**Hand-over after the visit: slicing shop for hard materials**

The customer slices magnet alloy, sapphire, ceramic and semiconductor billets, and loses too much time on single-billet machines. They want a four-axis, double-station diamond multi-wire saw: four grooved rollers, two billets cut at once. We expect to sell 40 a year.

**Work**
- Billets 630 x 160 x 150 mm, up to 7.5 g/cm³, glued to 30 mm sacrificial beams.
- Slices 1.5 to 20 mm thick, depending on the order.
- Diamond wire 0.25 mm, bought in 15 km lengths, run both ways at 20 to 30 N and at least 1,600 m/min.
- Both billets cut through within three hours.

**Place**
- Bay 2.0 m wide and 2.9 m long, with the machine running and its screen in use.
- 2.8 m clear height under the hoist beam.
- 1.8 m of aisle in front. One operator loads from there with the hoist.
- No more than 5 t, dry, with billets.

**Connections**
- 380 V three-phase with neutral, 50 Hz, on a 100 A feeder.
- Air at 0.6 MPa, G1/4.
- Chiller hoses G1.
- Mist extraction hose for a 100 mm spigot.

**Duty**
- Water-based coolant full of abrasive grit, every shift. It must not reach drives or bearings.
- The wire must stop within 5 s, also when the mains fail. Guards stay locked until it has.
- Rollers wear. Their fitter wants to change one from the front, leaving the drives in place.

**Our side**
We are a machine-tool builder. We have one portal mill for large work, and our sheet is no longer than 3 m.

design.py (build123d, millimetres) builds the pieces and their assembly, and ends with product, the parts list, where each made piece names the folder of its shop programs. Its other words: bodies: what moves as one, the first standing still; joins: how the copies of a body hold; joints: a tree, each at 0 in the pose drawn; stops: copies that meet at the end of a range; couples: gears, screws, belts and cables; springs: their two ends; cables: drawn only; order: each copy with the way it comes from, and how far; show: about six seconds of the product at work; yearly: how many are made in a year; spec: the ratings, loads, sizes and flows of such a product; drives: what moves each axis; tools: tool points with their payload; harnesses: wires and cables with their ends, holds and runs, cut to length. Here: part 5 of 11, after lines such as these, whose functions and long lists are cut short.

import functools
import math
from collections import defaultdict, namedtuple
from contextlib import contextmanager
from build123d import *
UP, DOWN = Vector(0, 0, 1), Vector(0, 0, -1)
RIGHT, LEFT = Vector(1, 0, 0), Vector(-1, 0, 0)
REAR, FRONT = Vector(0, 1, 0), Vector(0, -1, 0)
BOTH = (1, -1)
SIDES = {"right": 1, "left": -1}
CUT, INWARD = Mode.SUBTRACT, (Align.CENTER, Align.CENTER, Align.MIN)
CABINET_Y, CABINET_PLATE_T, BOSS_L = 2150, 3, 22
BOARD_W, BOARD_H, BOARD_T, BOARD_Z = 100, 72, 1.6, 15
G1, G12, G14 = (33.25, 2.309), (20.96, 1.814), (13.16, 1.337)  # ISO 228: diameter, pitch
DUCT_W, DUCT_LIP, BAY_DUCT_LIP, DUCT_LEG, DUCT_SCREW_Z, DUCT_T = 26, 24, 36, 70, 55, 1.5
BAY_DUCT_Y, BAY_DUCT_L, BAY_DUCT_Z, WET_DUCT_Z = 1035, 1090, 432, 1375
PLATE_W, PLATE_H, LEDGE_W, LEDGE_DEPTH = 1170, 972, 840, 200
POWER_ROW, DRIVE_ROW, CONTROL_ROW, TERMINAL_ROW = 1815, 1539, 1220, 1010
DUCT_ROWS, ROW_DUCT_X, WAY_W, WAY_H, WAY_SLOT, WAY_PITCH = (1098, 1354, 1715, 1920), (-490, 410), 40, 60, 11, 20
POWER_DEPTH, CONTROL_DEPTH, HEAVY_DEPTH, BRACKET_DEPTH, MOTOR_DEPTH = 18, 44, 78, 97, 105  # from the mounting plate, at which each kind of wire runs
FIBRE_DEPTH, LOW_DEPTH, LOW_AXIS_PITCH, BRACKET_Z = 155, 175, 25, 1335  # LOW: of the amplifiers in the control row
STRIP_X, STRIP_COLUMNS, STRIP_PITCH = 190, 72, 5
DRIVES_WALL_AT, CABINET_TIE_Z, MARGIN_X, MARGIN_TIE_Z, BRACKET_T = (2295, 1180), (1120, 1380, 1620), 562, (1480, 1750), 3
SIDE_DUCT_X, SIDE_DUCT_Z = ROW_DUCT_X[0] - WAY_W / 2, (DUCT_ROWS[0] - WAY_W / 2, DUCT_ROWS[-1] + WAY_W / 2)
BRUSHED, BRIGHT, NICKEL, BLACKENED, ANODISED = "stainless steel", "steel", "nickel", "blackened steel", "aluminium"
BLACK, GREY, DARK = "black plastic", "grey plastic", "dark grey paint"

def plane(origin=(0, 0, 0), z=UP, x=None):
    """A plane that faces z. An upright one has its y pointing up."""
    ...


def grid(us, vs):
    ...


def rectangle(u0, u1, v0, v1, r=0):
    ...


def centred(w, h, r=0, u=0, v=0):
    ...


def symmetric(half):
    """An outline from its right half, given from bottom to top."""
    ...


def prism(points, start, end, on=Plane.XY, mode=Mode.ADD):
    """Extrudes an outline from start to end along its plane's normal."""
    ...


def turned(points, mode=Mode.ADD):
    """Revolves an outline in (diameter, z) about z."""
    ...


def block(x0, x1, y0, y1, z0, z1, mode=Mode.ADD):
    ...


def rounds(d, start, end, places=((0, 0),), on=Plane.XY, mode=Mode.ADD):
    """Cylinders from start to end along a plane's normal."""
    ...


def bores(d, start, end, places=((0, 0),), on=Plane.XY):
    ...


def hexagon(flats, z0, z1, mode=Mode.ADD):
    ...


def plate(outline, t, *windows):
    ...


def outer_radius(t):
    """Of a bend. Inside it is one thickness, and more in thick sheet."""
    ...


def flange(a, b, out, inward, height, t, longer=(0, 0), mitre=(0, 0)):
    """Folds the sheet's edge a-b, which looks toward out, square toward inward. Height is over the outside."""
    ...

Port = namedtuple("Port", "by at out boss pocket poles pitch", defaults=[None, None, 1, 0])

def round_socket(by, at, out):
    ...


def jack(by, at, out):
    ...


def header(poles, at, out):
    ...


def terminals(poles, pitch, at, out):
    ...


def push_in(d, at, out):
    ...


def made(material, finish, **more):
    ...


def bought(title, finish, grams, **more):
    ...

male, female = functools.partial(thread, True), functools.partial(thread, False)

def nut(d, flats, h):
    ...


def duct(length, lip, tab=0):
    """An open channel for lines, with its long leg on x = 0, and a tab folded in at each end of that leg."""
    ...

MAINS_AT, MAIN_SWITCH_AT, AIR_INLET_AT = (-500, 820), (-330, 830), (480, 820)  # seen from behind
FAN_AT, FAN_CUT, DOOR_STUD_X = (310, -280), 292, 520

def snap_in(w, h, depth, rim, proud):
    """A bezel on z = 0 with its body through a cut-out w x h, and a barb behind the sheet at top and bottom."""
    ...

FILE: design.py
@made("galvanised steel DX51D", "zinc steel")
def make_bay_duct():
    """Keeps a wire unit's cables against the spine, clear of the spool."""
    return duct(BAY_DUCT_L, BAY_DUCT_LIP)


@made("galvanised steel DX51D", "zinc steel")
def make_mounting_plate():
    """The machine's cables are tied to its ledge, in front of the terminal strips."""
    root = outer_radius(CABINET_PLATE_T) - PLATE_H / 2
    with BuildPart() as p:
        prism(rectangle(-PLATE_W / 2, PLATE_W / 2, root, PLATE_H / 2, 5), 0, CABINET_PLATE_T)
        flange(Vector(-LEDGE_W / 2, root), Vector(LEDGE_W / 2, root), FRONT, UP, LEDGE_DEPTH, CABINET_PLATE_T)
    return p.part


# Width, height and depth of the control gear
POWER_UNITS = {"Main amplifier": (105, 250, 200), "Link supply": (280, 250, 200), "Line filter": (90, 168, 140), "Braking resistor": (140, 420, 90)}
RAIL_DEVICES = {"Tension amplifier": (90, 168, 195), "Small amplifier": (60, 168, 195), "Breaker": (72, 85, 78), "Control breaker": (36, 85, 78),
                "Contactor": (56, 122, 130), "Pump starter": (45, 120, 125), "Power supply": (63, 125, 120), "Link converter": (63, 125, 120),
                "Circuit protector": (80, 90, 90), "Safety relay": (90, 100, 120), "Controller": (220, 90, 90), "Link fuses": (436, 80, 125),
                "Earth bar": (110, 60, 70), "Terminal strip": (STRIP_COLUMNS * STRIP_PITCH + 10, 60, 70)}
LINK_BRACKETS, FUSE_PITCH, LINK_WAYS, HEAVY_PITCH = (-85, 105), 36, 11, 18


def top(piece, x, depth):
    """A place on a unit's top, and the way out there."""
    return (x, {**POWER_UNITS, **RAIL_DEVICES}[piece][1] / 2, depth), REAR


def bottom(piece, x, depth):
    return (x, -{**POWER_UNITS, **RAIL_DEVICES}[piece][1] / 2, depth), FRONT


def amplifier(w, h, depth, brackets=()):
    """A unit on its heat sink, with a lug above and below. The motor cables are tied to the brackets that hang from it."""
    with BuildPart() as p:
        block(-w / 2, w / 2, -h / 2 - 15, h / 2 + 15, 0, 4)
        block(-w / 2, w / 2, -h / 2, h / 2, 4, depth - 12)
        block(-w / 2 + 2, -w / 2 + 38, -h / 2 + 10, h / 2 - 40, depth - 12, depth)
        for x in brackets:
            block(x - 15, x + 15, BRACKET_Z - 22 - DRIVE_ROW, -h / 2, BRACKET_DEPTH - BRACKET_T, BRACKET_DEPTH)
    return p.part


RAIL_CLIP = [(17.5, 7.5), (17.5, 6.5), (16.9, 6.5), (17.5, 3)]  # hooks 0.6 behind the rail's edge


def rail_device(w, h, depth, shoulder=0.7):
    with BuildPart() as p:
        prism(symmetric([*RAIL_CLIP, (h / 2, 3), (h / 2, shoulder * depth), (h / 4, shoulder * depth), (h / 4, depth)]), -w / 2, w / 2, Plane.YZ)
    return p.part


def amplifier_ports(piece, signal_face, fibre_depth, **motors):
    """motors: the depth of each axis's terminals."""
    pitch = 7.62 if len(motors) == 1 else 5.08
    return {"link": terminals(3, 7.62, *top(piece, 0, POWER_DEPTH)), "control": header(7, *signal_face(piece, 0, CONTROL_DEPTH)),
            **{f"{side} fibre": jack("LC", *signal_face(piece, -6 * s, fibre_depth)) for side, s in SIDES.items()},
            **{axis: terminals(9, pitch, *bottom(piece, 0, depth)) for axis, depth in motors.items()}}


@bought("servo amplifier 5.5 kW for a 600 V DC link, with safe torque off and safe speed signals", DARK, 4000,
        ports=amplifier_ports("Main amplifier", bottom, FIBRE_DEPTH, motor=MOTOR_DEPTH))
def make_main_amplifier():
    return amplifier(*POWER_UNITS["Main amplifier"], [0])


@bought("servo amplifier 2.2 kW for a 600 V DC link, with safe torque off, safely limited speed and safely limited torque, for top-hat rail", DARK, 2100,
        material="PA6", ports=amplifier_ports("Tension amplifier", top, LOW_DEPTH, motor=LOW_DEPTH))
def make_tension_amplifier():
    return rail_device(*RAIL_DEVICES["Tension amplifier"], 0.95)


@bought("servo amplifier for a 600 V DC link, two axes of 0.4 kW, with safe torque off, safely limited speed and safe brake control, for top-hat rail", DARK, 1400,
        material="PA6", ports=amplifier_ports("Small amplifier", top, LOW_DEPTH, feed=LOW_DEPTH, traverse=LOW_DEPTH - LOW_AXIS_PITCH))
def make_small_amplifier():
    return rail_device(*RAIL_DEVICES["Small amplifier"], 0.95)


@bought("regenerative supply unit 380 V 45 kW to 600 V DC, with line choke, braking chopper, earth-fault trip and mains-loss signal", DARK, 16000,
        ports={"line": terminals(3, HEAVY_PITCH, *top("Link supply", 55, HEAVY_DEPTH)), "link": terminals(2, HEAVY_PITCH, *top("Link supply", 109, HEAVY_DEPTH)),
               "earth": terminals(1, 12, *top("Link supply", 25, POWER_DEPTH)), "control": header(4, *bottom("Link supply", 25, CONTROL_DEPTH)),
               "resistor": terminals(4, 10, *bottom("Link supply", 75, MOTOR_DEPTH)), "left fibre": jack("LC", *bottom("Link supply", 125, FIBRE_DEPTH))})
def make_link_supply():
    return amplifier(*POWER_UNITS["Link supply"], LINK_BRACKETS)


@bought("line filter for three phases and neutral, 380 V 80 A", ANODISED, 3200,
        ports={"line": terminals(5, 16, *bottom("Line filter", 0, MOTOR_DEPTH)), "load": terminals(4, 16, *top("Line filter", 0, HEAVY_DEPTH - 20)),
               "earth": terminals(1, 12, *top("Line filter", 25, POWER_DEPTH))})
def make_line_filter():
    return amplifier(*POWER_UNITS["Line filter"])


@bought("braking resistor 10 ohm 3000 W, 150 kJ a stop, in a sealed aluminium case, IP65, with thermal switch and silicone leads", ANODISED, 9000,
        ports={"lead": Port("lead", *top("Braking resistor", 20, 36), (24, 20)), "switch": Port("lead", *top("Braking resistor", -30, 33), (15, 15))})
def make_braking_resistor():
    return amplifier(*POWER_UNITS["Braking resistor"])


DIN_RAIL_L = {"Din rail": 1020, "Short din rail": 930}


def din_rail(length):
    with BuildPart() as p:
        prism(symmetric([(13.5, 0), (13.5, 6.5), (17.5, 6.5), (17.5, 7.5), (12.5, 7.5), (12.5, 1)]), -length / 2, length / 2, Plane.YZ)
    return p.part


@bought("top-hat rail EN 60715, 35 x 7.5 x 1020", "zinc steel", 340)
def make_din_rail():
    return din_rail(DIN_RAIL_L["Din rail"])


@bought("top-hat rail EN 60715, 35 x 7.5 x 930", "zinc steel", 310)
def make_short_din_rail():
    return din_rail(DIN_RAIL_L["Short din rail"])


@bought("circuit breaker, three poles and neutral, 380 V 80 A, with tap terminals, for top-hat rail", "white plastic", 350, material="PA6",
        ports={"line": terminals(4, HEAVY_PITCH, *top("Breaker", 0, CONTROL_DEPTH)), "load": terminals(4, HEAVY_PITCH, *bottom("Breaker", 0, CONTROL_DEPTH)),
               "tap": terminals(2, 9, *bottom("Breaker", 0, POWER_DEPTH))})
def make_breaker():
    return rail_device(*RAIL_DEVICES["Breaker"])


@bought("circuit breaker, two poles, 220 V 10 A, with double load terminals and an earth terminal, for top-hat rail", "white plastic", 230, material="PA6",
        ports={"line": terminals(2, 12, *top("Control breaker", 0, POWER_DEPTH)), "load": terminals(2, 12, *bottom("Control breaker", 0, POWER_DEPTH)),
               "fan": terminals(3, 9, *bottom("Control breaker", 0, CONTROL_DEPTH))})
def make_control_breaker():
    return rail_device(*RAIL_DEVICES["Control breaker"])


@bought("electronic circuit protector 24 V, six channels set to 6, 4, 4, 2, 2 and 2 A, with 0 V terminals, for top-hat rail", GREY, 200, material="PA6",
        ports={"supply": terminals(4, 6, *top("Circuit protector", 0, CONTROL_DEPTH)), "channels": terminals(6, 5, *bottom("Circuit protector", -20, CONTROL_DEPTH)),
               "returns": terminals(7, 5, *bottom("Circuit protector", 20, CONTROL_DEPTH))})
def make_circuit_protector():
    return rail_device(*RAIL_DEVICES["Circuit protector"])

@bought("contactor 380 V 80 A, coil 24 V, with mirror contact and tap terminals, for top-hat rail", GREY, 1100, material="PA6",
        ports={"top": terminals(3, HEAVY_PITCH, *top("Contactor", 0, HEAVY_DEPTH)), "bottom": terminals(3, HEAVY_PITCH, *bottom("Contactor", 0, HEAVY_DEPTH)),
               "tap": terminals(3, 9, *bottom("Contactor", 10, POWER_DEPTH)), "coil": terminals(4, 6, *top("Contactor", 10, CONTROL_DEPTH))})
def make_contactor():
    return rail_device(*RAIL_DEVICES["Contactor"])


@bought("motor starter with overload and short-circuit trip, 380 V 4 A, coil 24 V, with an earth terminal, for top-hat rail", GREY, 600, material="PA6",
        ports={"line": terminals(3, 10, *top("Pump starter", 0, POWER_DEPTH)), "coil": terminals(4, 6, *top("Pump starter", 0, CONTROL_DEPTH)),
               "motor": terminals(4, 10, *bottom("Pump starter", 0, HEAVY_DEPTH))})
def make_pump_starter():
    return rail_device(*RAIL_DEVICES["Pump starter"])


def supply_ports(piece):
    return {"input": terminals(3, 7.62, *bottom(piece, 0, POWER_DEPTH)), "output": terminals(2, 7.62, *top(piece, 0, CONTROL_DEPTH))}


@bought("power supply 220 V to 24 V 10 A, for top-hat rail", ANODISED, 900, material="PA6", ports=supply_ports("Power supply"))
def make_power_supply():
    return rail_device(*RAIL_DEVICES["Power supply"])


@bought("DC converter 250 to 800 V to 24 V 10 A, decoupled for parallel use, for top-hat rail", ANODISED, 1000, material="PA6", ports=supply_ports("Link converter"))
def make_link_converter():
    return rail_device(*RAIL_DEVICES["Link converter"])


@bought("modular safety relay 24 V with standstill monitor, enabling and mode inputs, lock outputs and delayed contacts, for top-hat rail", "yellow plastic", 550, material="PA6",
        ports={f"X{k}": header(10, *face("Safety relay", x, CONTROL_DEPTH)) for k, (face, x) in enumerate(grid((bottom, top), (-20, 20)), 1)})
def make_safety_relay():
    return rail_device(*RAIL_DEVICES["Safety relay"])


CONTROLLER_FACE = RAIL_DEVICES["Controller"][2]


@bought("motion controller 24 V 30 W, 16 axes by fibre, 64 inputs and outputs, for top-hat rail", DARK, 1200, material="PA6",
        ports={**{f"X{k}": header(10, *bottom("Controller", 40 * k - 120, CONTROL_DEPTH)) for k in range(1, 6)}, "X6": header(10, *top("Controller", 40, CONTROL_DEPTH)),
               **{f"fibre {k}": jack("LC", (x, 14, CONTROLLER_FACE), UP) for k, x in enumerate((-64, -82, -100), 1)}, "data": jack("RJ45", (-90, -12, CONTROLLER_FACE), UP)})
def make_controller():
    return rail_device(*RAIL_DEVICES["Controller"])


STRIP_PORTS = {**{f"field {tier}": terminals(STRIP_COLUMNS, STRIP_PITCH, (0, y, RAIL_DEVICES["Terminal strip"][2]), UP) for tier, y in enumerate((-9, 3))},
               **{f"panel {tier}": terminals(STRIP_COLUMNS, STRIP_PITCH, *top("Terminal strip", 0, CONTROL_DEPTH - 8 * (1 - tier))) for tier in range(2)}}


@bought("strip of 72 two-tier terminals with plug-in bridges, screen terminals and earth terminals of 16 mm2, for top-hat rail", GREY, 1100, material="PA6", ports=STRIP_PORTS)
def make_terminal_strip():
    """The machine's cables enter its front, the cabinet's wires its top."""
    return rail_device(*RAIL_DEVICES["Terminal strip"])


@bought("eleven two-pole fuse holders 700 V DC on a 100 A busbar with feed terminals: six of 20 A, two of 10 A, three of 6 A, for top-hat rail", "white plastic", 1500, material="PA6",
        ports={"feed": terminals(2, HEAVY_PITCH, *bottom("Link fuses", -LINK_WAYS * FUSE_PITCH / 2, HEAVY_DEPTH)),
               **{f"way {k}": terminals(2, 12, *bottom("Link fuses", 20 + (k - (LINK_WAYS + 1) / 2) * FUSE_PITCH, POWER_DEPTH)) for k in range(1, LINK_WAYS + 1)}})
def make_link_fuses():
    return rail_device(*RAIL_DEVICES["Link fuses"])


@bought("earth terminal block, four of 16 mm2 and thirteen of 4 mm2, that earths its top-hat rail", "#9acd32 plastic", 260, material="PA6",
        ports={**{f"X{k}": terminals(*((1, 12) if k < 3 else (4, 5)), *top("Earth bar", WAY_PITCH * (k - 3), POWER_DEPTH)) for k in range(1, 6)},
               **{f"X{k}": terminals(1, 12, *bottom("Earth bar", x, POWER_DEPTH)) for k, x in ((6, -WAY_PITCH), (7, WAY_PITCH))},
               "minus": terminals(1, 5, *top("Earth bar", 0, CONTROL_DEPTH))})
def make_earth_bar():
    return rail_device(*RAIL_DEVICES["Earth bar"])


@made("FR4", "green plastic")
def make_detector_board():
    """The wire-break detector: two comparators tell a metal touch on a feeler from leakage through the coolant, and a one-shot drops a relay."""
    return plate(centred(BOARD_W, BOARD_H), BOARD_T)


@bought("snap-in carrier for a board 100 x 72, for top-hat rail", "green plastic", 60, material="PA6")
def make_board_carrier():
    with BuildPart() as p:
        side, end, top = BOARD_H / 2 + 0.1, BOARD_W / 2 + 0.1, BOARD_Z + BOARD_T
        wall = [(side + 1.6, 3), (side + 1.6, top + 3), (side, top + 3), (side - 0.6, top), (side, top), (side, BOARD_Z), (side - 2, BOARD_Z), (side - 2, 10)]
        prism(symmetric([*RAIL_CLIP, *wall]), -end, end, Plane.YZ)
        for s in BOTH:
            block(s * end, s * (end + 2), -side - 1.6, side + 1.6, 7.5, top + 3)
    return p.part


@bought("earth stud M6, brass, with nuts and serrated washers", "brass", 14, threads=[male(6, 0, -6)], ports={"lug": Port("ring M6", (0, 0, 6), UP)})
def make_earth_stud():
    with BuildPart() as p:
        rounds(6, -6, 24)
        rounds(14, 0, 1)
        hexagon(10, 1, 6)
        hexagon(10, 13, 18)
    return p.part


ROW_DUCT_L, SIDE_DUCT_L = ROW_DUCT_X[1] - ROW_DUCT_X[0], SIDE_DUCT_Z[1] - SIDE_DUCT_Z[0]
WAY_RIVETS, RIVET_HOLE = (-390, 0, 390), 6.5


def wireway(length, gaps):
    """gaps: middle, width and the walls' y of each opening. Three snap rivets hold it on the mounting plate."""
    x, t = WAY_W / 2, CABINET_PLATE_T
    bead = [(x - 2, WAY_H - 6), (x - 2, WAY_H - 3), (x - 1.2, WAY_H - 3), (x - 1.2, WAY_H), (x - 3.2, WAY_H), (x - 3.2, WAY_H - 6.5)]
    with BuildPart() as rivet:
        turned([(0, -t - 5), (RIVET_HOLE - 2, -t - 5), (RIVET_HOLE + 1, -t), (RIVET_HOLE - 0.8, -t), (RIVET_HOLE - 0.8, 0), (0, 0)])
    with BuildPart() as p:
        prism(symmetric([(x, 0), (x, WAY_H - 8), *bead, (x - 1.5, WAY_H - 8.5), (x - 1.5, 2)]), -length / 2, length / 2, Plane.YZ)
        with BuildSketch(Plane.XY.offset(6)):
            for u, w, y in gaps:
                with Locations((u, y)):
                    Rectangle(w, 10)
        extrude(amount=WAY_H, mode=CUT)
        with Locations([(u, 0) for u in WAY_RIVETS]):
            add(rivet.part)
    return p.part


def wireway_lid(length):
    x = WAY_W / 2
    with BuildPart() as p:
        hook = [(x - 1.1, WAY_H), (x - 1.1, WAY_H - 3), (x - 1.8, WAY_H - 3), (x - 1.1, WAY_H - 5)]
        prism(symmetric([*hook, (x, WAY_H - 5), (x, WAY_H + 1.5)]), -length / 2, length / 2, Plane.YZ)
    return p.part


@bought("slotted wiring duct 40 x 60 x 900, with snap rivets", GREY, 330, material="PVC")
def make_wiring_duct():
    slots = range(WAY_PITCH // 2 - ROW_DUCT_L // 2, ROW_DUCT_L // 2, WAY_PITCH)
    return wireway(ROW_DUCT_L, [(u, WAY_SLOT, s * WAY_W / 2) for u, s in grid(slots, BOTH)])


@bought("wiring duct 40 x 60 x 862, with snap rivets and four break-outs", GREY, 380, material="PVC")
def make_side_duct():
    return wireway(SIDE_DUCT_L, [(z - sum(SIDE_DUCT_Z) / 2, WAY_W - 3, WAY_W / 2) for z in DUCT_ROWS])


@bought("lid for wiring duct 40, 900 long", GREY, 100, material="PVC")
def make_duct_lid():
    return wireway_lid(ROW_DUCT_L)


@bought("lid for wiring duct 40, 862 long", GREY, 95, material="PVC")
def make_side_duct_lid():
    return wireway_lid(SIDE_DUCT_L)


def louvred(depth):
    with BuildPart() as p:
        snap_in(FAN_CUT, FAN_CUT, depth, 15.5, 6)
        prism(centred(FAN_CUT - 2 * FAN_T, FAN_CUT - 2 * FAN_T, 3), -depth, 0, mode=CUT)
        with GridLocations(1, 16, 1, 17):
            Box(FAN_CUT - 16, 10, 14, mode=CUT)
    return p.part


FAN_WALL, FAN_T, FAN_TERMINALS = FAN_CUT / 2 - 0.1, 2, (115, -55)


@bought("snap-in filter fan 220 V 95 W, 700 m3/h, 323 square", "#c2bfbc plastic", 3600, material="ABS", ports={"terminals": terminals(3, 6, (FAN_WALL, *FAN_TERMINALS), RIGHT)})
def make_filter_fan():
    with BuildPart() as p:
        add(louvred(118))
        prism(centred(30, 30, 0, *FAN_TERMINALS), FAN_WALL - 20, FAN_WALL - 1, Plane.YZ)
    return p.part


@bought("snap-in outlet filter, 323 square", "#c2bfbc plastic", 700, material="ABS")
def make_outlet_filter():
    return louvred(18)


SWITCH_DEPTH, SUPPLY_AT = 85, Vector(MAINS_AT) - Vector(MAIN_SWITCH_AT)


@bought("enclosed main switch, three poles and neutral, 380 V 100 A, lockable, with a 24 V trip coil, a supply terminal box and load leads", "red plastic", 1900,
        ports={"supply": terminals(5, 16, SUPPLY_AT + DOWN * (SWITCH_DEPTH - 12), UP), "load": Port("lead", SUPPLY_AT + (-20, -10, -SWITCH_DEPTH), DOWN, (36, 12)),
               "trip": Port("lead", SUPPLY_AT + (-20, 35, -SWITCH_DEPTH), DOWN, (15, 12))})
def make_main_switch():
    """Its terminal box covers the supply's gland, so that nothing live lies open with the switch off."""
    with BuildPart() as p:
        prism(rectangle(SUPPLY_AT.X - 48, 55, -65, 65, 6), -SWITCH_DEPTH, 0)
        prism(rectangle(SUPPLY_AT.X - 45, -60, -62, 62, 3), 12 - SWITCH_DEPTH, 0, mode=CUT)
        rounds(64, 0, 14)
        prism(centred(14, 60, 4), 14, 36)
    return p.part


@bought("cable gland with thread M40 x 1.5, for cable 22 to 32", GREY, 70, threads=[male((40, 1.5), 0, -14)])
def make_cable_gland():
    with BuildPart() as p:
        turned([(28, -14), (40, -14), (40, 0), (52, 0), (52, 8), (46, 8), (46, 38, 6), (28, 38)])
    return p.part


@bought("gland locknut M40 x 1.5", GREY, 12, threads=[female((40, 1.5), 0, 7)])
def make_gland_nut():
    return nut(40, 50, 7)


@bought("bulkhead union G1/4 to tube 8", NICKEL, 60, threads=[male((22, 1.5), 0, -16), female(G14, 16, 3)], ports={"air": Port("fitting", (0, 0, -30), DOWN)})
def make_air_inlet():
    with BuildPart() as p:  # G1/4, ISO 228
        hexagon(27, 0, 16)
        rounds(22, -16, 0)
        rounds(15, -30, -16)
        bores(6, -30, 16)
        bores(G14[0], 3, 16)
    return p.part


@bought("air set: filter regulator 0.6 MPa, purge regulator 0.1 MPa, pressure switch and monitored dump valve 24 V 3 W", GREY, 1500,
        ports={"inlet": push_in(8, (-70, 0, 34), LEFT), "outlet": push_in(8, (10, -70, 12), FRONT), "right purge": push_in(6, (43, 0, 56), UP),
               "left purge": push_in(6, (27, 0, 56), UP), "switch": round_socket("M12 4", (-50, 0, 56), UP), "valve": round_socket("M12 4", (10, -50, 44), UP)})
def make_air_set():
    with BuildPart() as p:
        block(-75, 75, -20, 45, 0, 4)
        block(-70, 70, -20, 20, 4, 56)
        rounds(40, -65, 110, [(-35, 32)], Plane.XZ)
        rounds(34, -60, 0, [(35, 32)], Plane.XZ)
        block(-8, 50, -70, -20, 4, 44)  # the dump valve, in the gate's branch
    return p.part


@bought("solenoid valve 5/3, closed centre, 24 V 3 W", ANODISED, 320,
        ports={"inlet": push_in(8, (10, 18, 12), REAR), "socket": round_socket("M12 4", (-62, 0, 22), UP),
               **{f"{side} {end} air": push_in(6, (12 * s, y, 22), UP) for side, s in SIDES.items() for end, y in (("upper", 8), ("lower", -8))}})
def make_gate_valve():
    with BuildPart() as p:
        block(-40, 40, -18, 18, 0, 22)
        block(-85, 85, -14, 14, 0, 22)
    return p.part


# ================================================================ fitting: places, fastenings and order stand together

COPIES = defaultdict(list)  # piece: the places of its copies
PLACE, BODY = {}, {}  # copy: its place, and the body that it moves with
ORDER, JOINS, JOINTS, STOPS, COUPLES, DRIVES, SPRINGS, TOOLS = [], [], [], [], [], [], [], []
frames, benches = [Location()], [ORDER]


def at(origin=(0, 0, 0), z=UP, x=None):
    return plane(origin, z, x).location


def numbers(v):
    return [round(c, 4) + 0.0 for c in v]


def point(*p):
    """A point of the present module, in the machine's coordinates."""
    return (frames[-1] * Location(Vector(*p))).position


def direction(v):
    return point(v) - point(0, 0, 0)


def level(places, z):
    return [(x, y, z) for x, y in places]


@contextmanager
def within(where):
    """Places and directions inside are those of a module that stands at where."""
    frames.append(frames[-1] * where)
    yield
    frames.pop()


def way_in(way):
    """way: the move, or list of moves, that takes a piece from its place to outside."""
    if isinstance(way, dict):
        return way
    if isinstance(way, list):
        return {"path": [numbers(direction(move)) for move in way]}
    if isinstance(way, str):
        return {"in_place": way}
    return {"from": numbers(direction(way).normalized()), "travel": round(way.length, 1)} if way else {}


@contextmanager
def group(name, way):
    """What is fitted inside is built on the bench, and comes in as one."""
    benches.append([])
    yield
    steps = benches.pop()
    benches[-1] += [{"group": name, "steps": steps}, {"put": ["@" + name], **way_in(way)}]


def new_copy(piece, where, on):
    COPIES[piece].append(frames[-1] * where)
    copy = f"{piece}-{len(COPIES[piece])}"
    PLACE[copy], BODY[copy] = COPIES[piece][-1], on
    return copy


def join(kind, copy, *others):
    JOINS.extend([copy, other, kind] for other in others)


def put_all(parts, way):
    """parts: (piece, place, body) of what goes in at one step."""
    names = [new_copy(*part) for part in parts]
    benches[-1].append({"put": names, **way_in(way)})
    return names


def put(piece, where=Location(), way=None, on="frame", **joins):
    copy, = put_all([(piece, where, on)], way)
    for kind, others in joins.items():
        join(kind, copy, *([others] if isinstance(others, str) else others))
    return copy
